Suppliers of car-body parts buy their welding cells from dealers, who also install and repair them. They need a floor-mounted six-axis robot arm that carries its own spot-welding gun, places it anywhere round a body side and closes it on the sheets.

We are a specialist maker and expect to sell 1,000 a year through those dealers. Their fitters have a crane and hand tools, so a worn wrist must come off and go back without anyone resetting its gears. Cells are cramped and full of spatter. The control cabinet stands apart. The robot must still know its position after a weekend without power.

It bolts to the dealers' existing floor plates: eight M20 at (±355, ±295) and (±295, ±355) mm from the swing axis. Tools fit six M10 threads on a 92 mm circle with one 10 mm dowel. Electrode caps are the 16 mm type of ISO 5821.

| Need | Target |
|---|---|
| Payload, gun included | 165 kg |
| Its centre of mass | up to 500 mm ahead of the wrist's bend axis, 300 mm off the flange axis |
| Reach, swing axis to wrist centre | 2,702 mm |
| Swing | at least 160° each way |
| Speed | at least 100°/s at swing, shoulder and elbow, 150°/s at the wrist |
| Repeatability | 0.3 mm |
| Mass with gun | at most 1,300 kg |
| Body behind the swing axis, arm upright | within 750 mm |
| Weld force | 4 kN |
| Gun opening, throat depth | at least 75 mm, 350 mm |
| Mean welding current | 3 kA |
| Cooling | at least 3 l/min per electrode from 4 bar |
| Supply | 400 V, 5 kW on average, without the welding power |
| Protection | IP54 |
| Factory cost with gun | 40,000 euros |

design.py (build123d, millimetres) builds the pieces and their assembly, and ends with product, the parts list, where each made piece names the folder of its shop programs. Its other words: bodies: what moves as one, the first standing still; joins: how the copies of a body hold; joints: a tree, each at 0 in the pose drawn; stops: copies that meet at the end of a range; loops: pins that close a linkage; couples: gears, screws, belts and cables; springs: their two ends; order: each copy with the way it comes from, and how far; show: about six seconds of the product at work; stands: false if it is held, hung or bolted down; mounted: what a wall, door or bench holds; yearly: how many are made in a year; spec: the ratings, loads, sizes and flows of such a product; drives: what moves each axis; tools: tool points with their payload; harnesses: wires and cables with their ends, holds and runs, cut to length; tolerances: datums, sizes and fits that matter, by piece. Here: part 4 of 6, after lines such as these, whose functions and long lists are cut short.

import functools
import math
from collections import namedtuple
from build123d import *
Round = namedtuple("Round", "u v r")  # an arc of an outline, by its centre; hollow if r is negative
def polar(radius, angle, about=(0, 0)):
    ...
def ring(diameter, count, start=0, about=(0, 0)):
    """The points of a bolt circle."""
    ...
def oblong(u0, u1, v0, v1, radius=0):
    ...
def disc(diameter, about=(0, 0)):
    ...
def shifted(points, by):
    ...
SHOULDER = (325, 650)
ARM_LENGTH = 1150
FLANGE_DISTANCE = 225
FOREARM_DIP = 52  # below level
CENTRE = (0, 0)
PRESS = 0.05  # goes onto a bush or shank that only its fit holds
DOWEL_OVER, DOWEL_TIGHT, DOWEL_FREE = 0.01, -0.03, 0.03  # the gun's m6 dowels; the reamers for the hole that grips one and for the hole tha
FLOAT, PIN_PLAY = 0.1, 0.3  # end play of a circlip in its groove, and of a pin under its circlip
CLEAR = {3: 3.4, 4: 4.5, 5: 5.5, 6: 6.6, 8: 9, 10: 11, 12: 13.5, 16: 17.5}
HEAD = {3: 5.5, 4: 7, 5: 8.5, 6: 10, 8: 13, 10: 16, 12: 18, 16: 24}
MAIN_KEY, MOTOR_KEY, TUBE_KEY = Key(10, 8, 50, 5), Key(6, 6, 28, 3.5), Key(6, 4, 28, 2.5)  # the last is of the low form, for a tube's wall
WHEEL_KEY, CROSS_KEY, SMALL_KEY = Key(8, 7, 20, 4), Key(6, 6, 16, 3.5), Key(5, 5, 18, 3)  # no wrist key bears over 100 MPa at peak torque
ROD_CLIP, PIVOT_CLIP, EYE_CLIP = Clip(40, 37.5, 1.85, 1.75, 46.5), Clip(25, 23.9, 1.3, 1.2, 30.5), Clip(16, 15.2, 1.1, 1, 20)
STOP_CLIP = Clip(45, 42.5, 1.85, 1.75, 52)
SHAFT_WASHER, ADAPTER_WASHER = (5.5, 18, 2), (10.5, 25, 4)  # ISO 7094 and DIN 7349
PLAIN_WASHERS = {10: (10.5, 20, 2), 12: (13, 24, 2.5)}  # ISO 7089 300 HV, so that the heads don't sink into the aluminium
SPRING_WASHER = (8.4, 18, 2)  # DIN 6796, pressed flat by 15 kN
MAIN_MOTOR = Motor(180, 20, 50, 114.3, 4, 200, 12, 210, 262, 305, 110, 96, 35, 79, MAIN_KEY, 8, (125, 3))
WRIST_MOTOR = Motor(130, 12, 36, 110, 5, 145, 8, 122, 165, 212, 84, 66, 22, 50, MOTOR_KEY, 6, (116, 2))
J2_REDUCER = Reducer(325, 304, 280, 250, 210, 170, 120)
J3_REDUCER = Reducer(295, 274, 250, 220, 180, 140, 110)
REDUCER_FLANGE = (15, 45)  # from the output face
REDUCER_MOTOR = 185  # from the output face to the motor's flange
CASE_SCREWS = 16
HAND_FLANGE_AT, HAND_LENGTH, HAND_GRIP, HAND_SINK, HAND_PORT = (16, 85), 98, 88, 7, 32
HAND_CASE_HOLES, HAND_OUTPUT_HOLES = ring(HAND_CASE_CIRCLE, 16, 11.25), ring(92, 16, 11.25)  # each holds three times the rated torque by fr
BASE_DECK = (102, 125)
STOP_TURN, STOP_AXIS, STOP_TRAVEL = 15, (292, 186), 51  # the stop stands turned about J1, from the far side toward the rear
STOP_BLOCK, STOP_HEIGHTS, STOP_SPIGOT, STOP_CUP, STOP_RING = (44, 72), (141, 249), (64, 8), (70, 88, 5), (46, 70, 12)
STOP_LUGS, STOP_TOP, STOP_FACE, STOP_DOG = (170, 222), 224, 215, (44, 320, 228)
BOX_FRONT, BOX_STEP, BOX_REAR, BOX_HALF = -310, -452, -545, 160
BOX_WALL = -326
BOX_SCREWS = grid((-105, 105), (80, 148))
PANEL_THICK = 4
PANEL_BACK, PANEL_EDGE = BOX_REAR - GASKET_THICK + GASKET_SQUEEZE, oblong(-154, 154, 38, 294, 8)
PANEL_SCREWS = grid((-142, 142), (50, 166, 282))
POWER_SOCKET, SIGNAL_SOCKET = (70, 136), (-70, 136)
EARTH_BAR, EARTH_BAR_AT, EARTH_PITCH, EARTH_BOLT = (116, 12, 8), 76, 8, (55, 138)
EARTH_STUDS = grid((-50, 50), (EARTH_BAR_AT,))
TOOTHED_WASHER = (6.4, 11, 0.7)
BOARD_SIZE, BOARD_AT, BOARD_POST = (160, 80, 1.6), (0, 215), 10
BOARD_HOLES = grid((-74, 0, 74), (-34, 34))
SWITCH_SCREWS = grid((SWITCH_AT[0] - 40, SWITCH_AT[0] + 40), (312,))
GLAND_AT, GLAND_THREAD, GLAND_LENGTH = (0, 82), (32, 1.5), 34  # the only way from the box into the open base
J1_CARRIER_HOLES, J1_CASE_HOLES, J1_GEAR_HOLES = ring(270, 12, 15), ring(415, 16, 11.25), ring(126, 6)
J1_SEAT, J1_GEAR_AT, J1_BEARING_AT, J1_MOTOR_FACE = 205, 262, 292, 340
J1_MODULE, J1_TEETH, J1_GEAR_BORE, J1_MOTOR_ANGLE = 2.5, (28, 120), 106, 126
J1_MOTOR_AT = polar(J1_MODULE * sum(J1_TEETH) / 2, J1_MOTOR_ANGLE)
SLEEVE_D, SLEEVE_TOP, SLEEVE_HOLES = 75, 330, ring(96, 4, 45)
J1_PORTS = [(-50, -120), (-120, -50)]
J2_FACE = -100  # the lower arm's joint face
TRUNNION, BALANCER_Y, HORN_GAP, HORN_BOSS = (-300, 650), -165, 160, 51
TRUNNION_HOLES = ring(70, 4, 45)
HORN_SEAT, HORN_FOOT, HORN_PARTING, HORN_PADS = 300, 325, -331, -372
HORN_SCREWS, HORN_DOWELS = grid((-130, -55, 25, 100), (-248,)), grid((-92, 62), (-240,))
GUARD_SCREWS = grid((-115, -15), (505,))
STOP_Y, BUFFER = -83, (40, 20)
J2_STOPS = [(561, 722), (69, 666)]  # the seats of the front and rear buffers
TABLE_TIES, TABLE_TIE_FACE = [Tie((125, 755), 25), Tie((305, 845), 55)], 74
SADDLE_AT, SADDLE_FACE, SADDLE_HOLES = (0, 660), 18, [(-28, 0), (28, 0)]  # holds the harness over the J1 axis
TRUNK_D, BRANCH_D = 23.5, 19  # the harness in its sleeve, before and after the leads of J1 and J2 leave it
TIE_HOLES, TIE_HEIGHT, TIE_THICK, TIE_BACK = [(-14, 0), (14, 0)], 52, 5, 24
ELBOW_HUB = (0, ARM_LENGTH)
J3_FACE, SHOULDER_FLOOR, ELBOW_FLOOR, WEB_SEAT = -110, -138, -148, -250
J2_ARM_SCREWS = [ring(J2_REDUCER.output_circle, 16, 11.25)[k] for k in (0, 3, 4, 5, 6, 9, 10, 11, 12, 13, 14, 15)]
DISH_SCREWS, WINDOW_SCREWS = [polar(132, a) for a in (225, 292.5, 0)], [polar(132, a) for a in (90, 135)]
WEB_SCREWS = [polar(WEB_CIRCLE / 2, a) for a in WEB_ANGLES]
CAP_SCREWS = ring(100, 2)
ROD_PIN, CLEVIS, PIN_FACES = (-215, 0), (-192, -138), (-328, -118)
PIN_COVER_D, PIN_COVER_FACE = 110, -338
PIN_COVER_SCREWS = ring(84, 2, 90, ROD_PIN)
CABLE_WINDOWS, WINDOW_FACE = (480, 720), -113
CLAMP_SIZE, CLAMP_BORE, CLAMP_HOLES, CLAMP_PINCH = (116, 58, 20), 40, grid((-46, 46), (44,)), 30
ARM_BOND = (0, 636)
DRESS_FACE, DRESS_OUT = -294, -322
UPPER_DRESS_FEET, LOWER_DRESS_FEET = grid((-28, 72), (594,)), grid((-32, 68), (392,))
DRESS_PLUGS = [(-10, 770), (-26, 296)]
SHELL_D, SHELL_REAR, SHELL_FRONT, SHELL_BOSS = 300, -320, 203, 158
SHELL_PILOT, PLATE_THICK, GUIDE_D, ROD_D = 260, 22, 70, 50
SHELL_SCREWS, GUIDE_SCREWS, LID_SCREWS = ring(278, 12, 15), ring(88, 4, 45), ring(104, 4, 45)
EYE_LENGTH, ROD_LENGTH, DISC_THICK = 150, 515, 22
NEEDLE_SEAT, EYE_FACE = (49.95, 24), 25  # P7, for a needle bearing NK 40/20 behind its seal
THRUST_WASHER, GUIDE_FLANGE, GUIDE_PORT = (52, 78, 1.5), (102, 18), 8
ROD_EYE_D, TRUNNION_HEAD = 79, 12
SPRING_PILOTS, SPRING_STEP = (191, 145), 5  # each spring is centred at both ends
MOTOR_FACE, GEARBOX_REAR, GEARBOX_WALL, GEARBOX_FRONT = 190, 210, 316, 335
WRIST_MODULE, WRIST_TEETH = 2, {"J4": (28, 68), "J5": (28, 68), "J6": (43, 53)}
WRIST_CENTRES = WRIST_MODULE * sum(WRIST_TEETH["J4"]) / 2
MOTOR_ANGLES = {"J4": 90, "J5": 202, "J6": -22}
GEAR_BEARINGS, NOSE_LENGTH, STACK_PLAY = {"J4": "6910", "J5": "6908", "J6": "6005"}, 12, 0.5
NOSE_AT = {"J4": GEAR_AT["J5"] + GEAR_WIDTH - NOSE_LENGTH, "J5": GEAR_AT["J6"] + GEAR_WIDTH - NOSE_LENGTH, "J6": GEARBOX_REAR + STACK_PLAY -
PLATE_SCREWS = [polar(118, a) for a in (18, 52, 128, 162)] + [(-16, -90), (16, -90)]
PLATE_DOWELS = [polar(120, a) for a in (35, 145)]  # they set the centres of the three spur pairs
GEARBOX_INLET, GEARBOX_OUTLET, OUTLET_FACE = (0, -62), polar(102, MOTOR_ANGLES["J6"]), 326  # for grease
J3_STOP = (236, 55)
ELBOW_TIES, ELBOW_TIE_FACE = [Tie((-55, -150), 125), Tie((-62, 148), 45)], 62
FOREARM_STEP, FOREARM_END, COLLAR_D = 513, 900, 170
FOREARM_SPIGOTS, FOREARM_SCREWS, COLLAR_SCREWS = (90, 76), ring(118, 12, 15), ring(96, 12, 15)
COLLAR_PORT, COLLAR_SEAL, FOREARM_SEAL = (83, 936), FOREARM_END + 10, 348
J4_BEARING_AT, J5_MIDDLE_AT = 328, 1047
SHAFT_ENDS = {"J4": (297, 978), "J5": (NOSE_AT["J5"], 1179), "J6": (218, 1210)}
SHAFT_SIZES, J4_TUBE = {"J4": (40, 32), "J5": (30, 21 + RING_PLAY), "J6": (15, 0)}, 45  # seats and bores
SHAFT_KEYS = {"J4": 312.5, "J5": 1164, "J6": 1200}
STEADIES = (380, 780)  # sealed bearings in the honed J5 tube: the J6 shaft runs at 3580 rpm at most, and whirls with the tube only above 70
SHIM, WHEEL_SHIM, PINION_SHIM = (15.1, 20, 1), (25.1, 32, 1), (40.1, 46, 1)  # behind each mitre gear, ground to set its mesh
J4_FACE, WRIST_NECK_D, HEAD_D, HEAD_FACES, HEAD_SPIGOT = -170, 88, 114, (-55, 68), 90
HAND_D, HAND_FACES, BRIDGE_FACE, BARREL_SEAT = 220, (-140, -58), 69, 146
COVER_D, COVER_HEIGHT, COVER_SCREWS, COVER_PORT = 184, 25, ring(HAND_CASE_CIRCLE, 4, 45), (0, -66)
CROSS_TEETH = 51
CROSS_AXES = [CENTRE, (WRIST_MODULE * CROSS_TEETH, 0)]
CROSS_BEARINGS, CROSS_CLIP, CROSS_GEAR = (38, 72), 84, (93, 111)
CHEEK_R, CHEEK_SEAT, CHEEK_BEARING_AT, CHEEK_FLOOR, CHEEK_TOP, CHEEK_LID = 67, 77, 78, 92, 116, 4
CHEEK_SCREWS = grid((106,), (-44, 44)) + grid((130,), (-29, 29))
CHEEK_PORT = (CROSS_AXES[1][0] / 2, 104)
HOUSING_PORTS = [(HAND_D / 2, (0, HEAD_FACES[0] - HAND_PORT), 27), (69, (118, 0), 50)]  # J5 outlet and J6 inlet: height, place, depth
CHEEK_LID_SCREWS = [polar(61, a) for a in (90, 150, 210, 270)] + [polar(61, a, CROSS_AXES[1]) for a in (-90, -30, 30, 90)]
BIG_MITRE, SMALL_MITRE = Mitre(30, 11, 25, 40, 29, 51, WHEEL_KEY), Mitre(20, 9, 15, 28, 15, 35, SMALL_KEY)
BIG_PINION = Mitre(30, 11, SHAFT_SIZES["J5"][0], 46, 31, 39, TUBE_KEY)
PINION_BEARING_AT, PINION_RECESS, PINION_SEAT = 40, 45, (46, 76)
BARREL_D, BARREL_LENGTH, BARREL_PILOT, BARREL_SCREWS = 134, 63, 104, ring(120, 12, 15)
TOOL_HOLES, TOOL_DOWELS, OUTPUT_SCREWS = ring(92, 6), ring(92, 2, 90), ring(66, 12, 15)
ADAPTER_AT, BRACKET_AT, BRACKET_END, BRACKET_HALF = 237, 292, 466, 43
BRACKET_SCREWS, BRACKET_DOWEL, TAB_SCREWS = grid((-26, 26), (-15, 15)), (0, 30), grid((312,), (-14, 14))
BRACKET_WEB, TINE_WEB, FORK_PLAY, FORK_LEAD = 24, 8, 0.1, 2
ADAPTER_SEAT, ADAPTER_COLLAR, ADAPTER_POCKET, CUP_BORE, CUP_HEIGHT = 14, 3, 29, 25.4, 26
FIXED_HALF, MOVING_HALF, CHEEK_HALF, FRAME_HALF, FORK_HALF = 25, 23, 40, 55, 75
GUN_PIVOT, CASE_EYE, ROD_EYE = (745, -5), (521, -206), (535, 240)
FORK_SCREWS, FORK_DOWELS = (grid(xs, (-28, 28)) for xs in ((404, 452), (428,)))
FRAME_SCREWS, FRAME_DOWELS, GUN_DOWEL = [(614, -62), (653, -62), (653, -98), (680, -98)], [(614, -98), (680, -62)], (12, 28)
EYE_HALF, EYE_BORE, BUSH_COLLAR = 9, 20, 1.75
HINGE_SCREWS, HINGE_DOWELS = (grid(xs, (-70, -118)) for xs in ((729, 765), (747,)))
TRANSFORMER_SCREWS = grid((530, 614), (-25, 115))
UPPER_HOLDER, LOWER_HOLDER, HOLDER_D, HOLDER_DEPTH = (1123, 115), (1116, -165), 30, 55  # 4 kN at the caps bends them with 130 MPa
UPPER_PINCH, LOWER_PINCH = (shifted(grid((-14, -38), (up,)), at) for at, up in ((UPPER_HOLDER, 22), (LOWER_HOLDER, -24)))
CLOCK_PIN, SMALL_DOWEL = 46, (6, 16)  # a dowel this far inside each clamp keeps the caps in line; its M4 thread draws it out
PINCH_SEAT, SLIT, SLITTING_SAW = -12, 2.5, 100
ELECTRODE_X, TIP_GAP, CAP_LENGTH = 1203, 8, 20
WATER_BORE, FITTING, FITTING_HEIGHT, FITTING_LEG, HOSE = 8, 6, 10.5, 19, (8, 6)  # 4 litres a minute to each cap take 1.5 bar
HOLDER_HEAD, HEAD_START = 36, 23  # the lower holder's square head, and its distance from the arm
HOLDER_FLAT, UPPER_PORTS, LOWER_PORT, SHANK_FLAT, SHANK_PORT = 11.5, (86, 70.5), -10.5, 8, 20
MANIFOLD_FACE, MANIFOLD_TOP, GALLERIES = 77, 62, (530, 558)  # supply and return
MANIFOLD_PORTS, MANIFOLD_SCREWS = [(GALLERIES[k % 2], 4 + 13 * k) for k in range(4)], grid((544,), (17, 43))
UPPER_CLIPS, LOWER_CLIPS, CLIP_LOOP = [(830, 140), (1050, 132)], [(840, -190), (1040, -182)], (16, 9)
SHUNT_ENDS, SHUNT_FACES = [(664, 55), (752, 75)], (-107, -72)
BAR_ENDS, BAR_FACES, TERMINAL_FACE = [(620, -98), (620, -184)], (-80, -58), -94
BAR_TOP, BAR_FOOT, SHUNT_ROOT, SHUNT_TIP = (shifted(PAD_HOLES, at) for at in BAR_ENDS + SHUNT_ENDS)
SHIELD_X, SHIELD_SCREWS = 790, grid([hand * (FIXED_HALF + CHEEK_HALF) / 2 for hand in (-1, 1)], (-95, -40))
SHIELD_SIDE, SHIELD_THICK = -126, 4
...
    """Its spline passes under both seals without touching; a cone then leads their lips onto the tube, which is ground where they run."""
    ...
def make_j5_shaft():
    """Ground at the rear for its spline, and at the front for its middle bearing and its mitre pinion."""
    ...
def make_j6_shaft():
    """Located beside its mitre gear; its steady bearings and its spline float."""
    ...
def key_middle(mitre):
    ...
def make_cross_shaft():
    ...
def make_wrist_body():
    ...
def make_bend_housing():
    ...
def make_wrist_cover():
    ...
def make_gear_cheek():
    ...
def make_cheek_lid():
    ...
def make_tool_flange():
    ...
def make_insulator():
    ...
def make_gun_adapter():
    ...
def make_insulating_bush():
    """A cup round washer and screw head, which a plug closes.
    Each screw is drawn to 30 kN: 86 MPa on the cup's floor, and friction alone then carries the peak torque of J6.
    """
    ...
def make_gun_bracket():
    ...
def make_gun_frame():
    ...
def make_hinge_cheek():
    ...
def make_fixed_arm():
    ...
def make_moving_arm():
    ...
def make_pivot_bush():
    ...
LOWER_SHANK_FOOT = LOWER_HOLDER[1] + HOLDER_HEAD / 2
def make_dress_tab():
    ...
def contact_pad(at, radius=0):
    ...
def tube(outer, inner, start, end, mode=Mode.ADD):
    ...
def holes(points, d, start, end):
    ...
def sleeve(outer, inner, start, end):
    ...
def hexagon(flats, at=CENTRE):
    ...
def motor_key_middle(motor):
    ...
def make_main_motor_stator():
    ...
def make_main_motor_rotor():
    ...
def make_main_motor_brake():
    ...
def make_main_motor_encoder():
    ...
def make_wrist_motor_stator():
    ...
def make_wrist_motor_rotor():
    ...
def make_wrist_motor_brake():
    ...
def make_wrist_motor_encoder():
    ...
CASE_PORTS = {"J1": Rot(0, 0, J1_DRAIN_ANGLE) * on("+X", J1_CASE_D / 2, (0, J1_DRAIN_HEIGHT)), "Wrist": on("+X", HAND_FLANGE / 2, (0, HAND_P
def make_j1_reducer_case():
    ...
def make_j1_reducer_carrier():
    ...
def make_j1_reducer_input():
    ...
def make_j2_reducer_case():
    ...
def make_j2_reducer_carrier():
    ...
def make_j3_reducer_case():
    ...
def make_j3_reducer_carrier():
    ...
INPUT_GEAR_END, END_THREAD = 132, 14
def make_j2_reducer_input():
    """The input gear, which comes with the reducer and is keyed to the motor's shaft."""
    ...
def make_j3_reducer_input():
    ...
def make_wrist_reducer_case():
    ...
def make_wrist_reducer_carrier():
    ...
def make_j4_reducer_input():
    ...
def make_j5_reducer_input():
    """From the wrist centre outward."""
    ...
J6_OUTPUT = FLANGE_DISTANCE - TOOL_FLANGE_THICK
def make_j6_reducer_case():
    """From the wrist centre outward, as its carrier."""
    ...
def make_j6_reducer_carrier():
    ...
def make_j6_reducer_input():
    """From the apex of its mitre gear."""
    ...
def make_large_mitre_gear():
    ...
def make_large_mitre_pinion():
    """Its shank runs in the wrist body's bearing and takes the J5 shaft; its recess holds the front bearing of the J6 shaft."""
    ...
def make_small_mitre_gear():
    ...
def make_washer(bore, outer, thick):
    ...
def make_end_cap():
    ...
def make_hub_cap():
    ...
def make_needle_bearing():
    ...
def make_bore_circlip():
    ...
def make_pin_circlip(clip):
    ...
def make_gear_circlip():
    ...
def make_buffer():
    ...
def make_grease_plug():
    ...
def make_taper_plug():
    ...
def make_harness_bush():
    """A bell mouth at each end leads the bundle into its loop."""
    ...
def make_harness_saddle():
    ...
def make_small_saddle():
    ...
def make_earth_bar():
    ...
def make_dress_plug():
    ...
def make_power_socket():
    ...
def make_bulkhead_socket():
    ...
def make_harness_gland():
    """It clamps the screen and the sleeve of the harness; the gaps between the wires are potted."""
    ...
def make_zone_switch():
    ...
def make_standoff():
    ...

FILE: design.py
def make_hose_clip():
    with BuildPart() as clip:
        prism("X", (-6, 6), outline(oblong(-6, CLIP_LOOP[0] - 1, 0, 2)) + outline(disc(2 * HOSE[0] + 1.8, CLIP_LOOP)) - outline(disc(2 * HOSE[0], CLIP_LOOP)))
        holes([CENTRE], CLEAR[5], 0, 2)
    return clip.part


def make_cable_grommet():
    thick = FRAME_HALF - CHEEK_HALF
    with BuildPart() as grommet:
        turned([(31, -thick - 3), (33.6, -thick)] + steps(-thick, (32, 0), (40, 3)), steps(-thick - 3, (21, 3)), 0)
    return grommet.part


def make_shunt():
    (ax, az), (bx, bz) = SHUNT_ENDS
    loop = [(ax - 9, az), (ax - 9, -12, 48), (bx + 9, -12, 48), (bx + 9, bz), (bx - 9, bz), (bx - 9, 6, 30), (ax + 9, 6, 30), (ax + 9, az)]
    with BuildPart() as shunt:
        prism("Y", SHUNT_FACES, loop)
        for at in SHUNT_ENDS:
            prism("Y", SHUNT_FACES, contact_pad(at, 3))
        drilled("-Y", SHUNT_FACES[0], SHUNT_ROOT + SHUNT_TIP, CLEAR[8], SHUNT_FACES[1] - SHUNT_FACES[0])
    return shunt.part


def make_electrode_cap():
    with BuildPart() as cap:
        spun("Z", [(6, 0), (8, 0), (8, CAP_LENGTH, 5), (0, CAP_LENGTH), (0, 10), (5.5, 10)])
    return cap.part


def make_actuator_case():
    """Brake, encoder and thrust bearing lie in the foot; the motor stands above it, round the roller screw."""
    with BuildPart() as case:
        prism("Y", (-38, 38), [(-58, 40, 22), (50, 40, 10), (50, 150, 8), (-58, 150, 8)])
        prism("Z", (GUN_MOTOR_FOOT, GUN_MOTOR_TOP), oblong(GUN_MOTOR_BACK, GUN_MOTOR_FRONT, -GUN_MOTOR_HALF, GUN_MOTOR_HALF, 8))
        tube(70, 0, 150, 350)
        prism("Y", (-EYE_HALF, EYE_HALF), [Round(0, 0, 18), (18, 41), (-18, 41)])
        prism("Y", (-EYE_HALF, EYE_HALF), disc(EYE_BORE), Mode.SUBTRACT)
        tube(22.1, 0, 170, 350, Mode.SUBTRACT)
        for (x, y, z), d in zip(GUN_SOCKETS, (17, 12)):  # an M17 and an M12 socket
            prism("Y", (38, y), disc(d, (x, z)))
    return case.part


def make_actuator_rod():
    with BuildPart() as rod:
        tube(22, 0, 220 - ACTUATOR_LENGTH, -36)
        prism("Y", (-EYE_HALF, EYE_HALF), [(-10, -37), (10, -37), Round(0, 0, 18)])
        prism("Y", (-EYE_HALF, EYE_HALF), disc(EYE_BORE), Mode.SUBTRACT)
    return rod.part


BEARING_SIZES = {"6002": (15, 32, 9), "6005": (25, 47, 12), "6702": (15, 21, 4), "6906": (30, 47, 9), "6908": (40, 62, 12), "6910": (50, 72, 12),
                 "6813": (65, 85, 10), "6820": (100, 125, 13)}
SEAL_SIZES = {"Sleeve": (75, 95, 10), "J1": (330, 360, 12), "J2": (250, 270, 12), "J3": (220, 240, 12), "Wrist": (112, 124, 7), "J6": (94, 106, 7),
              "Collar": (J4_TUBE, 55, 7), "Cheek": (65, 85, 8), "Needle": (40, 50, 4), "Rod": (ROD_D, 58, 4)}
NUT_SIZES = {6: (10, 5.2), 24: (36, 24)}
KEY_FLATS = {3: 2.5, 4: 3, 5: 4, 6: 5, 8: 6, 10: 8, 12: 10, 16: 14}


def make_bearing_ring(number, which):
    bore, outer, width = BEARING_SIZES[number]
    race = bore + 0.32 * (outer - bore)
    return sleeve(race, bore, 0, width) if which == "inner" else sleeve(outer, race + 0.1, 0, width)


def make_lip_seal(bore, outer, width):
    with BuildPart() as seal:
        spun("Z", [(bore / 2 + 1, 0), (outer / 2, 0), (outer / 2, width), (bore / 2 + 1, width), (bore / 2, width / 2)])
    return seal.part


def make_o_ring(bore, cord):
    with BuildPart() as o_ring:
        Torus((bore + cord) / 2, cord / 2)
    return o_ring.part


def make_key(key):
    with BuildPart() as body:
        prism("X", (0, key.height), key_shape(key))
    return body.part


def make_dowel(d, length, over=0):
    with BuildPart() as dowel:
        turned(steps(0, (d + over, length)))
    return dowel.part


def make_pull_dowel(d, length):
    with BuildPart() as dowel:
        add(make_dowel(d, length, DOWEL_OVER))
        holes([CENTRE], 4, 0, 6)
    return dowel.part


def make_cup_plug():
    with BuildPart() as plug:
        turned(steps(-7, (CUP_BORE + 2 * PRESS, 0), (ADAPTER_POCKET - 1, 1)), edge=0.3)
        holes([CENTRE], CUP_BORE - 2, -6, 1)
    return plug.part


def make_screw(size, length):
    with BuildPart() as screw:
        turned(steps(-length, (size, 0), (HEAD[size], size)), edge=0.06 * size)
        prism("Z", (0.45 * size, size), hexagon(KEY_FLATS[size]), Mode.SUBTRACT)
    return screw.part


def make_nut(size):
    flats, height = NUT_SIZES[size]
    with BuildPart() as nut:
        prism("Z", (0, height), outline(hexagon(flats)) - outline(disc(size)))
    return nut.part


# ================================================================ Places
def meshing(teeth, bearing):
    """The turn of a pinion that stands at that bearing from its wheel."""
    pinion, wheel = teeth
    return bearing + 180 + 180 / pinion + bearing * wheel / pinion


MOTORS = {  # z runs along the shaft, x toward the sockets
    "J1": on("-Z", J1_MOTOR_FACE, J1_MOTOR_AT, 90),
    "J2": on("-Y", J2_FACE + REDUCER_MOTOR, SHOULDER, 180),
    "J3": ELBOW * on("-Y", J3_FACE + REDUCER_MOTOR, CENTRE, 90),
    **{axis: FOREARM * on("+X", MOTOR_FACE, polar(WRIST_CENTRES, angle)) for axis, angle in MOTOR_ANGLES.items()}}
ROTORS = {
    **MOTORS,
    "J1": on("-Z", J1_MOTOR_FACE, J1_MOTOR_AT, meshing(J1_TEETH, J1_MOTOR_ANGLE)),
    **{axis: MOTORS[axis] * Rot(0, 0, meshing(WRIST_TEETH[axis], angle)) for axis, angle in MOTOR_ANGLES.items()}}
MAIN_AXES, WRIST_AXES = ("J1", "J2", "J3"), ("J4", "J5", "J6")
MOTOR_BODY = dict(J1="turntable", J2="turntable", J3="upper arm", J4="upper arm", J5="upper arm", J6="upper arm")
REDUCERS = {
    "J1": on("+Z", BASE_DECK[1]), "J2": on("+Y", J2_FACE, SHOULDER), "J3": ELBOW * on("+Y", J3_FACE),
    "J4": WRIST * on("-X", J4_FACE), "J5": HAND * on("-Y", HEAD_FACES[0], CENTRE, 90), "J6": HAND * on("+X", 0)}
CARRIERS = {**REDUCERS, "J2": ARM * on("+Y", J2_FACE), "J3": ARM * on("+Y", J3_FACE, ELBOW_HUB), "J5": WRIST * on("-Y", HEAD_FACES[0])}
ALONG_FOREARM, ALONG_ROD, ALONG_TOOL = FOREARM * on("+X", 0), BALANCER * on("+X", 0), HAND * on("+X", 0)
MITRE_PINIONS = WRIST * on("-X", 0)
J5_INPUT = WRIST * on("-Y", 0, CENTRE, 180 / BIG_MITRE.teeth)
CROSS_TURN = 180 / SMALL_MITRE.teeth - FOREARM_DIP
CROSS_TURNS = (CROSS_TURN, 180 + 180 / CROSS_TEETH - CROSS_TURN)
CROSS_SHAFTS = [HAND * on("+Y", 0, at, turn) for at, turn in zip(CROSS_AXES, CROSS_TURNS)]
J6_INPUT = HAND * on("+X", CROSS_AXES[1][0], CENTRE, CROSS_TURNS[1] + 180 / SMALL_MITRE.teeth)
STOP_WAYS = [STOP * on(side, 0, STOP_AXIS) for side in ("+X", "-X")]
TRUNNION_PINS = [on("+Y", BALANCER_Y - HORN_GAP - HORN_BOSS, TRUNNION), on("-Y", BALANCER_Y + HORN_GAP + HORN_BOSS, TRUNNION)]
TIE_BRACKETS = [frame * on("+Y", face, tie.at, tie.heading) for frame, face, ties in ((FLOOR, TABLE_TIE_FACE, TABLE_TIES), (ELBOW, ELBOW_TIE_FACE, ELBOW_TIES)) for tie in ties]
PANEL_FACE = PANEL_BACK - PANEL_THICK
EARTH_SEAT = PANEL_BACK + TOOTHED_WASHER[2] + NUT_SIZES[6][1]
EARTH_FACE, RING_THICK = EARTH_SEAT + EARTH_BAR[2], 0.8
ROD_EYE_PLACE, ROD_GUIDE = BALANCER * Pos(ROD_REACH, 0, 0), BALANCER * on("+X", SHELL_FRONT + PLATE_THICK)
NEEDLE_MOUTHS = [BALANCER * on("+Y", -SHELL_BOSS), BALANCER * on("-Y", SHELL_BOSS), ROD_EYE_PLACE * on("+Y", -EYE_FACE), ROD_EYE_PLACE * on("-Y", EYE_FACE)]
Saddle = namedtuple("Saddle", "copy bore body place")
TIE_SEATS = [at * on("-Y", TIE_BACK, (0, TIE_HEIGHT), 270) for at in TIE_BRACKETS]
SADDLES = {"saddle": Saddle("Harness saddle-1", TRUNK_D, "turntable", on("+Y", SADDLE_FACE, SADDLE_AT)), "tie 1": Saddle("Harness saddle-2", TRUNK_D, "turntable", TIE_SEATS[0]),
           **{f"tie {k + 1}": Saddle(f"Small saddle-{k}", BRANCH_D, body, TIE_SEATS[k]) for k, body in enumerate(("turntable", "upper arm", "upper arm"), 1)}}
CLAMP_HALVES = [ARM * on("+Y", WINDOW_FACE, (0, z), turn) for z in CABLE_WINDOWS for turn in (0, 180)]
BOARD = on("+X", PANEL_BACK + BOARD_POST, BOARD_AT)
PLUG_PLACES = [*(on("+Z", 311, p) for p in J1_PORTS), *(on("+Y", J2_FACE + REDUCER_MOTOR, p) for p in grease_ports(SHOULDER)),
               *(ELBOW * on("+Y", J3_FACE + REDUCER_MOTOR, p) for p in grease_ports(CENTRE)), HAND * on("-Y", HAND_FACES[0] - COVER_HEIGHT - 1, COVER_PORT),
               HAND * on("+Z", CHEEK_R, CHEEK_PORT), HAND * on("-Z", -CHEEK_R, CHEEK_PORT), FOREARM * on("+Y", COLLAR_PORT[0], (COLLAR_PORT[1], 0)),
               FOREARM * on("-X", MOTOR_FACE, GEARBOX_INLET), FOREARM * on("+X", OUTLET_FACE, GEARBOX_OUTLET)]
# Each gear room has an inlet and an outlet, and each balancer bearing a port. These take flush plugs: the body, and the port's mouth.
TAPER_PLUGS = {
    "J1 drain": ("turntable", REDUCERS["J1"] * CASE_PORTS["J1"]), "J4 outlet": ("upper arm", REDUCERS["J4"] * CASE_PORTS["Wrist"]), "J6 outlet": ("hand", ALONG_TOOL * CASE_PORTS["J6"]),
    "mitre inlet": ("wrist", WRIST * on("+Z", HEAD_D / 2 - 1)), "mitre outlet": ("wrist", WRIST * on("-Z", 1 - HEAD_D / 2)),
    **{label: ("hand", HAND * on("+Z", height, at)) for label, (height, at, _) in zip(("J5 outlet", "J6 inlet"), HOUSING_PORTS)},
    **{f"{which} trunnion": ("turntable", at * on("-Z", -TRUNNION_HEAD)) for which, at in zip(("near", "far"), TRUNNION_PINS)},
    "rod eye": ("balancer rod", ROD_EYE_PLACE * on("+Z", ROD_EYE_D / 2)), "rod guide": ("balancer", ROD_GUIDE * on("+X", GUIDE_FLANGE[0] / 2, (0, GUIDE_PORT)))}
# Shaft ends on which a washer and screw hold a gear or bearing: the body, and the end's face.
SHAFT_TIPS = {"J6 front": ("J6 shaft", FOREARM * on("+X", SHAFT_ENDS["J6"][1])),
              **{body: (body, at * on("-Z", SMALL_MITRE.front)) for body, at in zip(("cross shaft 1", "cross shaft 2", "J6 input"), (*CROSS_SHAFTS, J6_INPUT))}}
DOWELS = [*(on("+Z", HORN_SEAT - 12, p) for p in HORN_DOWELS), *(HAND * on("+X", x, p) for x, p in zip((J6_OUTPUT, ADAPTER_AT - 8), TOOL_DOWELS)),
          *(FOREARM * on("+X", GEARBOX_REAR - 11, p) for p in PLATE_DOWELS), HAND * on("+X", BRACKET_AT - 12, BRACKET_DOWEL)]
SMALL_DOWELS = [HAND * on("-Y", MOVING_HALF, (x - CLOCK_PIN, z)) for x, z in (UPPER_HOLDER, LOWER_HOLDER)]
Dowels = namedtuple("Dowels", "side joint points seat")  # the side they are driven from, the joint's face, and the copy that grips them
GUN_DOWELS = {
    "near hinge": Dowels("-Y", -FIXED_HALF, HINGE_DOWELS, "Fixed arm-1"), "far hinge": Dowels("+Y", FIXED_HALF, HINGE_DOWELS, "Fixed arm-1"),
    "near frame": Dowels("-Y", -CHEEK_HALF, FRAME_DOWELS, "Hinge cheek-1"), "far frame": Dowels("+Y", CHEEK_HALF, FRAME_DOWELS, "Hinge cheek-2"),
    "near fork": Dowels("-Y", -FRAME_HALF, FORK_DOWELS, "Gun frame-1"), "far fork": Dowels("+Y", FRAME_HALF, FORK_DOWELS, "Gun frame-2")}
INSULATING_BUSHES = [HAND * on("+X", ADAPTER_AT + ADAPTER_SEAT, p) for p in TOOL_HOLES]
ELBOWS = [  # supply and return in turn: two pairs on the manifold, then the lower and the upper electrode
    *(HAND * on("+Y", MANIFOLD_FACE, p) for p in MANIFOLD_PORTS),
    HAND * on("+Y", HOLDER_HEAD / 2, (ELECTRODE_X, LOWER_HOLDER[1] + LOWER_PORT), 180), HAND * on("+Y", SHANK_FLAT, (ELECTRODE_X, LOWER_SHANK_FOOT + SHANK_PORT), 200),
    *(HAND * on("+Y", HOLDER_FLAT, (ELECTRODE_X, z), 155) for z in UPPER_PORTS)]
HOSE_CLIPS = [*(HAND * on("+Y", FIXED_HALF, p, 180) for p in LOWER_CLIPS), *(HAND * on("+Y", MOVING_HALF, p) for p in UPPER_CLIPS)]

# Socket cap screws to ISO 4762: size, length, body, and the face and points where the heads bear.
# All are class 12.9 and, like the balancer rod in its eye, go in with thread locker
Screws = namedtuple("Screws", "size length body frame side height points")
SCREWS = {
    "J1 carrier": Screws(16, 50, "base", FLOOR, "-Z", BASE_DECK[0], J1_CARRIER_HOLES),
    "sleeve": Screws(6, 16, "base", FLOOR, "-Z", BASE_DECK[0] - 8, SLEEVE_HOLES),
    "box": Screws(8, 30, "base", FLOOR, "-X", BOX_WALL, BOX_SCREWS),
    "panel": Screws(6, 14, "base", FLOOR, "-X", PANEL_FACE, PANEL_SCREWS),
    "sockets": Screws(4, 8, "base", FLOOR, "-X", PANEL_FACE - 4, socket_screws()),
    "earth": Screws(6, 30, "base", FLOOR, "-X", PANEL_FACE, EARTH_STUDS),
    "base bond": Screws(6, 30, "base", FLOOR, "-X", BOX_WALL - RING_THICK, [EARTH_BOLT]),
    "board": Screws(3, 8, "base", BOARD, "+Z", BOARD_SIZE[2], BOARD_HOLES),
    "switch": Screws(5, 16, "base", FLOOR, "+X", BOX_STEP + 6, SWITCH_SCREWS),
    "J1 case": Screws(12, 50, "turntable", FLOOR, "-Z", J1_SEAT - 30, J1_CASE_HOLES),
    "centre gear": Screws(8, 20, "J1 input", FLOOR, "+Z", J1_GEAR_AT + 10, J1_GEAR_HOLES),
    "J2 case": Screws(12, 50, "turntable", REDUCERS["J2"], "-Z", REDUCER_FLANGE[0], ring(J2_REDUCER.circle, CASE_SCREWS, 11.25)),
    "horn": Screws(16, 50, "turntable", FLOOR, "+Z", HORN_FOOT, HORN_SCREWS),
    "guard": Screws(8, 16, "turntable", FLOOR, "-Y", HORN_PADS - 3, GUARD_SCREWS),
    "table ties": Screws(6, 16, "turntable", FLOOR, "+Y", TABLE_TIE_FACE + TIE_THICK, tie_screws(TABLE_TIES)),
    **{label: Screws(6, 12, s.body, s.place, "+Z", 3, SADDLE_HOLES) for label, s in SADDLES.items()},
    "near trunnion": Screws(8, 20, "turntable", TRUNNION_PINS[0], "-Z", -5, TRUNNION_HOLES),
    "far trunnion": Screws(8, 20, "turntable", TRUNNION_PINS[1], "-Z", -5, TRUNNION_HOLES),
    "J2 carrier": Screws(16, 45, "lower arm", ARM, "-Y", SHOULDER_FLOOR + 17, J2_ARM_SCREWS),
    "J3 carrier": Screws(16, 45, "lower arm", ARM, "-Y", ELBOW_FLOOR + 17, ring(J3_REDUCER.output_circle, 16, 11.25, ELBOW_HUB)),
    "shoulder covers": Screws(6, 12, "lower arm", ARM, "-Y", SHOULDER_FLOOR - 2, DISH_SCREWS + WINDOW_SCREWS),
    "elbow cover": Screws(6, 12, "lower arm", ARM, "-Y", ELBOW_FLOOR - 2, shifted(CAP_SCREWS, ELBOW_HUB)),
    "elbow web": Screws(6, 12, "lower arm", ARM, "-Y", WEB_SEAT - 4, shifted(WEB_SCREWS, ELBOW_HUB)),
    "dress brackets": Screws(8, 16, "lower arm", ARM, "-Y", DRESS_FACE - 3, UPPER_DRESS_FEET + LOWER_DRESS_FEET),
    "clamps": Screws(6, 30, "lower arm", ARM, "+Y", WINDOW_FACE + CLAMP_SIZE[2], clamp_screws()),
    **{f"clamp half {k}": Screws(6, 70, "lower arm", at, "+Y", CLAMP_SIZE[1], [(CLAMP_PINCH, CLAMP_SIZE[2] / 2)]) for k, at in enumerate(CLAMP_HALVES, 1)},
    "arm bond": Screws(6, 12, "lower arm", ARM, "+Y", WINDOW_FACE + RING_THICK, [ARM_BOND]),
    "pin cover": Screws(5, 12, "lower arm", ARM, "-Y", PIN_COVER_FACE - 2, PIN_COVER_SCREWS),
    "balancer plate": Screws(8, 30, "balancer", ALONG_ROD, "+Z", SHELL_FRONT + PLATE_THICK - 9, SHELL_SCREWS),
    "rod guide": Screws(6, 30, "balancer", ROD_GUIDE, "+Z", GUIDE_FLANGE[1], GUIDE_SCREWS),
    "balancer lid": Screws(6, 12, "balancer", ALONG_ROD, "-Z", SHELL_REAR - 3, LID_SCREWS),
    "J3 case": Screws(12, 50, "upper arm", REDUCERS["J3"], "-Z", REDUCER_FLANGE[0], ring(J3_REDUCER.circle, CASE_SCREWS, 11.25)),
    "elbow ties": Screws(6, 16, "upper arm", ELBOW, "+Y", ELBOW_TIE_FACE + TIE_THICK, tie_screws(ELBOW_TIES)),
    "forearm": Screws(12, 45, "upper arm", FOREARM, "-X", GEARBOX_WALL - PLAIN_WASHERS[12][2], FOREARM_SCREWS),
    "collar": Screws(10, 40, "upper arm", FOREARM, "+X", FOREARM_END + 20 + PLAIN_WASHERS[10][2], COLLAR_SCREWS),
    "motor plate": Screws(8, 25, "upper arm", FOREARM, "-X", MOTOR_FACE + 9, PLATE_SCREWS),
    "J4 case": Screws(6, 75, "upper arm", REDUCERS["J4"], "-Z", HAND_FLANGE_AT[0] + HAND_SINK, HAND_CASE_HOLES),
    "J4 carrier": Screws(8, 100, "wrist", CARRIERS["J4"], "+Z", HAND_GRIP, HAND_OUTPUT_HOLES),
    "J5 carrier": Screws(8, 100, "wrist", CARRIERS["J5"], "+Z", HAND_GRIP, HAND_OUTPUT_HOLES),
    "J5 case": Screws(6, 75, "hand", REDUCERS["J5"], "+Z", HAND_FLANGE_AT[1] - HAND_SINK, HAND_CASE_HOLES),
    "wrist cover": Screws(5, 16, "hand", HAND, "-Y", HAND_FACES[0] - 7, COVER_SCREWS),
    "cheek": Screws(8, 20, "hand", HAND, "+Y", CHEEK_SEAT, CHEEK_SCREWS),
    "cheek lid": Screws(5, 12, "hand", HAND, "+Y", CHEEK_TOP + CHEEK_LID, CHEEK_LID_SCREWS),
    "J6 case": Screws(6, 60, "hand", HAND, "+X", BARREL_SEAT + 50, BARREL_SCREWS),
    "tool flange": Screws(8, 20, "tool", HAND, "+X", FLANGE_DISTANCE - 8.5, OUTPUT_SCREWS),
    "adapter": Screws(10, 45, "tool", HAND, "+X", ADAPTER_AT + ADAPTER_SEAT + ADAPTER_COLLAR + ADAPTER_WASHER[2], TOOL_HOLES),
    "gun bracket": Screws(12, 45, "tool", HAND, "+X", BRACKET_AT + BRACKET_WEB + PLAIN_WASHERS[12][2], BRACKET_SCREWS),
    **{f"{which} {joint}": Screws(10, length, "tool", HAND, side, hand * (seat + PLAIN_WASHERS[10][2]), points)
       for joint, length, seat, points in (("fork", 25, FRAME_HALF + TINE_WEB, FORK_SCREWS), ("frame", 30, FRAME_HALF, FRAME_SCREWS), ("hinge", 40, CHEEK_HALF, HINGE_SCREWS))
       for which, side, hand in (("near", "-Y", -1), ("far", "+Y", 1))},
    "transformer": Screws(10, 25, "tool", HAND, "+Y", -CHEEK_HALF - 8, TRANSFORMER_SCREWS),
    "bar top": Screws(8, 35, "tool", HAND, "-Y", TERMINAL_FACE - SPRING_WASHER[2], BAR_TOP),
    "bar foot": Screws(8, 80, "tool", HAND, "-Y", BAR_FACES[0] - SPRING_WASHER[2], BAR_FOOT),
    "shunt root": Screws(8, 50, "tool", HAND, "-Y", SHUNT_FACES[0] - SPRING_WASHER[2], SHUNT_ROOT),
    "shunt tip": Screws(8, 100, "jaw", HAND, "-Y", SHUNT_FACES[0] - SPRING_WASHER[2], SHUNT_TIP),
    "shield": Screws(5, 12, "tool", HAND, "+X", SHIELD_X + SHIELD_THICK, SHIELD_SCREWS),
    "lower pinch": Screws(6, 30, "tool", HAND, "-Y", PINCH_SEAT, LOWER_PINCH),
    "upper pinch": Screws(6, 30, "jaw", HAND, "-Y", PINCH_SEAT, UPPER_PINCH),
    "lower clips": Screws(5, 12, "tool", HAND, "+Y", FIXED_HALF + 2, LOWER_CLIPS),
    "upper clips": Screws(5, 12, "jaw", HAND, "+Y", MOVING_HALF + 2, UPPER_CLIPS),
    "manifold": Screws(6, 35, "tool", HAND, "+Y", MANIFOLD_FACE, MANIFOLD_SCREWS),
    "dress tab": Screws(6, 12, "tool", HAND, "+Z", BRACKET_HALF + 3, TAB_SCREWS),
    **{label: Screws(5, 12, body, at, "+Z", SHAFT_WASHER[2], [CENTRE]) for label, (body, at) in SHAFT_TIPS.items()},
    "J5 input": Screws(6, 16, "J5 input", J5_INPUT, "-Z", BIG_MITRE.front - 4, [CENTRE]),
    **{f"{a} motor": Screws(12, 40, MOTOR_BODY[a], MOTORS[a], "-Z", -MAIN_MOTOR.flange, ring(MAIN_MOTOR.circle, 4, 45)) for a in MAIN_AXES},
    **{f"{a} motor": Screws(8, 25, MOTOR_BODY[a], MOTORS[a], "-Z", -WRIST_MOTOR.flange, ring(WRIST_MOTOR.circle, 4, 45)) for a in WRIST_AXES},
    "J1 pinion": Screws(8, 25, "J1 rotor", ROTORS["J1"], "+Z", MAIN_MOTOR.reach + 5, [CENTRE]),
    **{f"{a} pinion": Screws(8, 70, f"{a} rotor", ROTORS[a], "+Z", INPUT_GEAR_END, [CENTRE]) for a in ("J2", "J3")},
    **{f"{a} pinion": Screws(6, 20, f"{a} rotor", ROTORS[a], "+Z", WRIST_MOTOR.reach + 5, [CENTRE]) for a in WRIST_AXES}}
HEAD_WASHERS = {  # the size of each, and the screws that bear on it
    "Washer M10": (PLAIN_WASHERS[10], ["collar", *GUN_DOWELS]), "Washer M12": (PLAIN_WASHERS[12], ["forearm", "gun bracket"]),
    "Adapter washer": (ADAPTER_WASHER, ["adapter"]), "Conical washer": (SPRING_WASHER, ["bar top", "bar foot", "shunt root", "shunt tip"])}

# Ball bearings: number, place, the body and copy of each ring's seat, and how the inner and the outer ring are held.
# Only one ring of each is tight. The other slides, or lies against a shoulder in retaining compound where it locates a mitre gear.
Bearing = namedtuple("Bearing", "number place inner_body shaft outer_body housing held")
SLIDING, BONDED, IN_HOUSING, STEADY = ("press", None), ("press", "glue"), (None, "press"), ("glue", None)
BEARINGS = {
    "centre gear": Bearing("6820", on("+Z", J1_BEARING_AT), "J1 input", "J1 reducer input-1", "turntable", "Turntable-1", SLIDING),
    "J4 shaft": Bearing("6908", FOREARM * on("+X", J4_BEARING_AT), "J4 shaft", "J4 shaft-1", "upper arm", "Forearm-1", SLIDING),
    "J6 front": Bearing("6002", WRIST * on("+X", -PINION_RECESS), "J6 shaft", "J6 shaft-1", "J5 shaft", "Large mitre pinion-1", BONDED),
    **{f"steady {k}": Bearing("6702", FOREARM * on("+X", x), "J6 shaft", "J6 shaft-1", "J5 shaft", "J5 shaft-1", STEADY) for k, x in enumerate(STEADIES, 1)},
    "J5 front": Bearing("6908", WRIST * on("-X", -PINION_BEARING_AT), "J5 shaft", "Large mitre pinion-1", "wrist", "Wrist body-1", BONDED),
    "J5 middle": Bearing("6906", FOREARM * on("+X", J5_MIDDLE_AT), "J5 shaft", "J5 shaft-1", "wrist", "Wrist reducer carrier-1", STEADY),
    **{f"{a} gear": Bearing(GEAR_BEARINGS[a], FOREARM * on("+X", NOSE_AT[a]), body, f"{a} gear-1", *behind, SLIDING)
       for a, body, *behind in (("J4", "J4 shaft", "J5 gear", "J5 gear-1"), ("J5", "J5 gear", "J6 gear", "J6 gear-1"), ("J6", "J6 gear", "upper arm", "Motor plate-1"))},
    "cheek": Bearing("6813", WRIST * on("+Y", CHEEK_BEARING_AT), "wrist", "Wrist body-1", "hand", "Gear cheek-1", IN_HOUSING),
    "J5 input": Bearing("6005", CARRIERS["J5"] * Pos(0, 0, -3), "J5 input", "J5 reducer input-1", "wrist", "Wrist reducer carrier-2", BONDED),
    **{f"cross {k + 1} {which}": Bearing("6005", CROSS_SHAFTS[k] * Pos(0, 0, z), f"cross shaft {k + 1}", f"Cross shaft-{k + 1}", body, housing, BONDED)
       for k, (body, housing) in enumerate((("wrist", "Wrist body-1"), ("hand", "Bend housing-1"))) for which, z in zip(("low", "high"), CROSS_BEARINGS)}}

# Parallel keys: size, the shaft's place and diameter, the key's middle along it, its body, and the shaft's copy.
Keyed = namedtuple("Keyed", "key place d middle body shaft")
KEYS = {
    **{f"{a} motor": Keyed(motor.key, ROTORS[a], motor.shaft, motor_key_middle(motor), f"{a} rotor", f"{kind} motor rotor-{k + 1}")
       for kind, motor, axes in (("Main", MAIN_MOTOR, MAIN_AXES), ("Wrist", WRIST_MOTOR, WRIST_AXES)) for k, a in enumerate(axes)},
    **{f"{a} shaft": Keyed(SMALL_KEY if a == "J6" else TUBE_KEY, ALONG_FOREARM, SHAFT_SIZES[a][0], SHAFT_KEYS[a], f"{a} shaft", f"{a} shaft-1") for a in WRIST_AXES},
    "J5 input": Keyed(WHEEL_KEY, J5_INPUT, BIG_MITRE.bore, key_middle(BIG_MITRE), "J5 input", "J5 reducer input-1"),
    "J6 input": Keyed(SMALL_KEY, J6_INPUT, SMALL_MITRE.bore, key_middle(SMALL_MITRE), "J6 input", "J6 reducer input-1"),
    **{f"cross {k} mitre": Keyed(SMALL_KEY, at, SMALL_MITRE.bore, key_middle(SMALL_MITRE), f"cross shaft {k}", f"Cross shaft-{k}") for k, at in enumerate(CROSS_SHAFTS, 1)},
    **{f"cross {k} gear": Keyed(CROSS_KEY, at, 20, sum(CROSS_GEAR) / 2, f"cross shaft {k}", f"Cross shaft-{k}") for k, at in enumerate(CROSS_SHAFTS, 1)}}


def copies(piece, places):
    return [place * piece for place in places]


def screws(size, length):
    return copies(make_screw(size, length), [s.frame * on(s.side, s.height, p) for s in SCREWS.values() if s[:2] == (size, length) for p in s.points])


def washers(name):
    size, labels = HEAD_WASHERS[name]
    return copies(make_washer(*size), [s.frame * on(s.side, s.height, p) * Pos(0, 0, -size[2]) for s in map(SCREWS.get, labels) for p in s.points])


def seals(name, *places):
    return copies(make_lip_seal(*SEAL_SIZES[name]), places)


def rings(number, which):
    return copies(make_bearing_ring(number, which), [b.place for b in BEARINGS.values() if b.number == number])


def keys(key):
    return copies(make_key(key), [k.place * Pos(k.d / 2 - key.seat, 0, k.middle) for k in KEYS.values() if k.key == key])


def o_rings(size, faces, inward):
    return copies(make_o_ring(*size), [face * Pos(0, 0, inward * 0.4 * size[1]) for face in faces])


if __name__ == "__main__":
    main_motors, wrist_motors = [MOTORS[a] for a in MAIN_AXES], [MOTORS[a] for a in WRIST_AXES]
    wrist_cases, wrist_carriers = [REDUCERS["J4"], REDUCERS["J5"]], [CARRIERS["J4"], CARRIERS["J5"]]
    small_mitres = [MITRE_PINIONS, *CROSS_SHAFTS, J6_INPUT]
    assembly = Compound(children=[
        FLOOR * make_base(),  # Base-1
        FLOOR * make_connector_box(),  # Connector box-1
        FLOOR * make_connector_panel(),  # Connector panel-1
        BOARD * make_backup_board(),  # Backup board-1
        *copies(make_standoff(), [on("+X", PANEL_FACE, p) for p in shifted(BOARD_HOLES, BOARD_AT)]),  # Standoff
        on("-X", PANEL_FACE, POWER_SOCKET) * make_power_socket(),  # Power socket-1
        on("-X", PANEL_FACE, SIGNAL_SOCKET) * make_bulkhead_socket(),  # Bulkhead socket-1
        on("-X", BOX_WALL, GLAND_AT) * make_harness_gland(),  # Harness gland-1
        FLOOR * make_panel_gasket(),  # Panel gasket-1
        *copies(make_washer(*TOOTHED_WASHER), [on("+X", PANEL_BACK, p) for p in EARTH_STUDS]),  # Toothed washer
        *copies(make_nut(6), [on("+X", x, p) for x in (PANEL_BACK + TOOTHED_WASHER[2], EARTH_FACE) for p in EARTH_STUDS]),  # Earth nut
        on("+X", EARTH_SEAT, (0, EARTH_BAR_AT)) * make_earth_bar(),  # Earth bar-1
        STOP * make_stop_block(),  # Stop block-1
        STOP_WAYS[0] * make_stop_pin(),  # Stop pin-1
        *copies(make_pin_circlip(STOP_CLIP), [at * Pos(0, 0, STOP_FACE + PIN_PLAY) for at in STOP_WAYS]),  # Stop circlip
        *copies(make_crush_cup(), [at * Pos(0, 0, STOP_BLOCK[0] / 2) for at in STOP_WAYS]),  # Crush cup
        *copies(make_washer(*STOP_RING), [at * Pos(0, 0, STOP_BLOCK[0] / 2 + STOP_CUP[1]) for at in STOP_WAYS]),  # Stop buffer
        FLOOR * make_zone_switch(),  # Zone switch-1
        on("+Z", BASE_DECK[0]) * make_cable_sleeve(),  # Cable sleeve-1
        REDUCERS["J1"] * make_j1_reducer_case(),  # J1 reducer case-1
        REDUCERS["J1"] * make_j1_reducer_carrier(),  # J1 reducer carrier-1
        REDUCERS["J1"] * make_j1_reducer_input(),  # J1 reducer input-1
        on("+Z", J1_GEAR_AT) * make_centre_gear(),  # Centre gear-1
        ROTORS["J1"] * make_j1_pinion(),  # J1 pinion-1
        ROTORS["J1"] * Pos(0, 0, MAIN_MOTOR.reach + 1) * make_large_end_washer(),  # Large end washer-1
        FLOOR * make_turntable(),  # Turntable-1
        FLOOR * make_balancer_horn(),  # Balancer horn-1
        FLOOR * make_cable_guard(),  # Cable guard-1
        *copies(make_tie_bracket(), TIE_BRACKETS),  # Tie bracket
        *copies(make_harness_saddle(), [s.place for s in SADDLES.values() if s.bore == TRUNK_D]),  # Harness saddle
        *copies(make_small_saddle(), [s.place for s in SADDLES.values() if s.bore == BRANCH_D]),  # Small saddle
        *copies(make_buffer(), [*(on("+Z", z, (x, STOP_Y)) for x, z in J2_STOPS), ELBOW * on("-Z", J3_STOP[1], (J3_STOP[0], STOP_Y))]),  # Buffer
        *copies(make_grease_plug(), PLUG_PLACES),  # Grease plug
        *copies(make_taper_plug(), [at for _, at in TAPER_PLUGS.values()]),  # Taper plug
        *copies(make_main_motor_stator(), main_motors),  # Main motor stator
        *copies(make_main_motor_rotor(), [ROTORS[a] for a in MAIN_AXES]),  # Main motor rotor
        *copies(make_main_motor_brake(), main_motors),  # Main motor brake
        *copies(make_main_motor_encoder(), main_motors),  # Main motor encoder
        REDUCERS["J2"] * make_j2_reducer_case(),  # J2 reducer case-1
        CARRIERS["J2"] * make_j2_reducer_carrier(),  # J2 reducer carrier-1
        ROTORS["J2"] * make_j2_reducer_input(),  # J2 reducer input-1
        ARM * make_lower_arm(),  # Lower arm-1
        ARM * on("+Y", J2_FACE - 18) * make_hub_cap(),  # Hub cap-1
        ARM * make_dish_cover(),  # Dish cover-1
        ARM * make_window_cover(),  # Window cover-1
        ARM * make_pin_cover(),  # Pin cover-1
        ARM * Pos(0, 0, ARM_LENGTH) * make_elbow_cover(),  # Elbow cover-1
        ARM * Pos(0, 0, ARM_LENGTH) * make_elbow_web(),  # Elbow web-1
        ARM * make_upper_dress_bracket(),  # Upper dress bracket-1
        ARM * make_lower_dress_bracket(),  # Lower dress bracket-1
        *copies(make_dress_plug(), [ARM * on("-Y", DRESS_OUT, p) for p in DRESS_PLUGS]),  # Dress plug
        *copies(make_harness_clamp(), CLAMP_HALVES),  # Harness clamp
        *copies(make_harness_bush(), CLAMP_HALVES[::2]),  # Harness bush
        ARM * on("+Y", PIN_FACES[0], ROD_PIN) * make_rod_pin(),  # Rod pin-1
        ARM * on("+Y", PIN_FACES[1] + PIN_PLAY, ROD_PIN) * make_pin_circlip(ROD_CLIP),  # Shaft circlip-1
        *copies(make_trunnion_pin(), TRUNNION_PINS),  # Trunnion pin
        ALONG_ROD * make_balancer_shell(),  # Balancer shell-1
        ALONG_ROD * make_balancer_plate(),  # Balancer plate-1
        ALONG_ROD * make_balancer_lid(),  # Balancer lid-1
        ROD_GUIDE * make_rod_guide(),  # Rod guide-1
        BALANCER * on("+X", ROD_REACH - EYE_LENGTH) * Rot(180, 0, 0) * make_balancer_rod(),  # Balancer rod-1
        BALANCER * on("+X", DISC_AT) * make_spring_disc(),  # Spring disc-1
        BALANCER * on("-X", DISC_AT - DISC_THICK) * make_nut(24),  # Rod nut-1
        BALANCER * on("+X", DISC_AT) * make_outer_spring(),  # Outer spring-1
        BALANCER * on("+X", DISC_AT + SPRING_STEP) * make_inner_spring(),  # Inner spring-1
        ROD_EYE_PLACE * make_rod_eye(),  # Rod eye-1
        *copies(make_needle_bearing(), [at * Pos(0, 0, SEAL_SIZES["Needle"][2]) for at in NEEDLE_MOUTHS]),  # Needle bearing
        *seals("Needle", *NEEDLE_MOUTHS),  # Needle seal
        *seals("Rod", ROD_GUIDE * on("-Z", GUIDE_FLANGE[1])),  # Rod seal
        *copies(make_washer(*THRUST_WASHER), [at * on("-Z", 0) for at in NEEDLE_MOUTHS[:2]]),  # Thrust washer
        REDUCERS["J3"] * make_j3_reducer_case(),  # J3 reducer case-1
        CARRIERS["J3"] * make_j3_reducer_carrier(),  # J3 reducer carrier-1
        ROTORS["J3"] * make_j3_reducer_input(),  # J3 reducer input-1
        ELBOW * make_elbow_housing(),  # Elbow housing-1
        FOREARM * make_motor_plate(),  # Motor plate-1
        ALONG_FOREARM * make_forearm(),  # Forearm-1
        ALONG_FOREARM * make_collar(),  # Collar-1
        *copies(make_wrist_motor_stator(), wrist_motors),  # Wrist motor stator
        *copies(make_wrist_motor_rotor(), [ROTORS[a] for a in WRIST_AXES]),  # Wrist motor rotor
        *copies(make_wrist_motor_brake(), wrist_motors),  # Wrist motor brake
        *copies(make_wrist_motor_encoder(), wrist_motors),  # Wrist motor encoder
        ROTORS["J4"] * make_j4_pinion(),  # J4 pinion-1
        ROTORS["J5"] * make_j5_pinion(),  # J5 pinion-1
        ROTORS["J6"] * make_j6_pinion(),  # J6 pinion-1
        *copies(make_small_end_washer(), [*(ROTORS[a] * Pos(0, 0, WRIST_MOTOR.reach + 1) for a in WRIST_AXES), J5_INPUT * on("-Z", BIG_MITRE.front)]),  # Small end washer
        *copies(make_washer(*SHAFT_WASHER), [at for _, at in SHAFT_TIPS.values()]),  # Shaft washer
        *washers("Washer M12"),  # Washer M12
        *washers("Washer M10"),  # Washer M10
        ALONG_FOREARM * make_j4_gear(),  # J4 gear-1
        ALONG_FOREARM * make_j5_gear(),  # J5 gear-1
        ALONG_FOREARM * make_j6_gear(),  # J6 gear-1
        *copies(make_washer(*SHIM), [at * Pos(0, 0, SMALL_MITRE.back) for at in small_mitres]),  # Shim
        J5_INPUT * Pos(0, 0, BIG_MITRE.back) * make_washer(*WHEEL_SHIM),  # Wheel shim-1
        MITRE_PINIONS * Pos(0, 0, BIG_PINION.back) * make_washer(*PINION_SHIM),  # Pinion shim-1
        ALONG_FOREARM * make_j4_shaft(),  # J4 shaft-1
        ALONG_FOREARM * make_j5_shaft(),  # J5 shaft-1
        ALONG_FOREARM * make_j6_shaft(),  # J6 shaft-1
        *copies(make_wrist_reducer_case(), wrist_cases),  # Wrist reducer case
        *copies(make_wrist_reducer_carrier(), wrist_carriers),  # Wrist reducer carrier
        REDUCERS["J4"] * make_j4_reducer_input(),  # J4 reducer input-1
        J5_INPUT * make_j5_reducer_input(),  # J5 reducer input-1
        WRIST * make_wrist_body(),  # Wrist body-1
        WRIST * on("+X", 0) * make_end_cap(),  # End cap-1
        MITRE_PINIONS * make_large_mitre_pinion(),  # Large mitre pinion-1
        J5_INPUT * make_large_mitre_gear(),  # Large mitre gear-1
        *copies(make_small_mitre_gear(), small_mitres),  # Small mitre gear
        *copies(make_cross_shaft(), CROSS_SHAFTS),  # Cross shaft
        *copies(make_cross_gear(), CROSS_SHAFTS),  # Cross gear
        *copies(make_gear_circlip(), [at * Pos(0, 0, CROSS_GEAR[1] + FLOAT) for at in CROSS_SHAFTS]),  # Gear circlip
        *copies(make_bore_circlip(), [at * Pos(0, 0, CROSS_CLIP) for at in CROSS_SHAFTS]),  # Bore circlip
        HAND * make_bend_housing(),  # Bend housing-1
        HAND * on("-Y", HAND_FACES[0]) * make_wrist_cover(),  # Wrist cover-1
        HAND * make_gear_cheek(),  # Gear cheek-1
        HAND * make_cheek_lid(),  # Cheek lid-1
        ALONG_TOOL * make_j6_reducer_case(),  # J6 reducer case-1
        ALONG_TOOL * make_j6_reducer_carrier(),  # J6 reducer carrier-1
        J6_INPUT * make_j6_reducer_input(),  # J6 reducer input-1
        HAND * on("+X", FLANGE_DISTANCE) * make_tool_flange(),  # Tool flange-1
        HAND * on("+X", FLANGE_DISTANCE) * make_insulator(),  # Insulator-1
        HAND * on("+X", ADAPTER_AT) * make_gun_adapter(),  # Gun adapter-1
        *copies(make_insulating_bush(), INSULATING_BUSHES),  # Insulating bush
        *washers("Adapter washer"),  # Adapter washer
        *copies(make_cup_plug(), [at * Pos(0, 0, CUP_HEIGHT) for at in INSULATING_BUSHES]),  # Cup plug
        HAND * make_dress_tab(),  # Dress tab-1
        HAND * make_gun_bracket(),  # Gun bracket-1
        *copies(make_gun_frame(), [HAND * Pos(0, y, 0) for y in (-FRAME_HALF, CHEEK_HALF)]),  # Gun frame
        *copies(make_hinge_cheek(), [HAND * Pos(0, y, 0) for y in (-CHEEK_HALF, FIXED_HALF)]),  # Hinge cheek
        HAND * make_fixed_arm(),  # Fixed arm-1
        HAND * make_moving_arm(),  # Moving arm-1
        *copies(make_pivot_bush(), [HAND * on("-Y", -MOVING_HALF, GUN_PIVOT), HAND * on("+Y", MOVING_HALF, GUN_PIVOT)]),  # Pivot bush
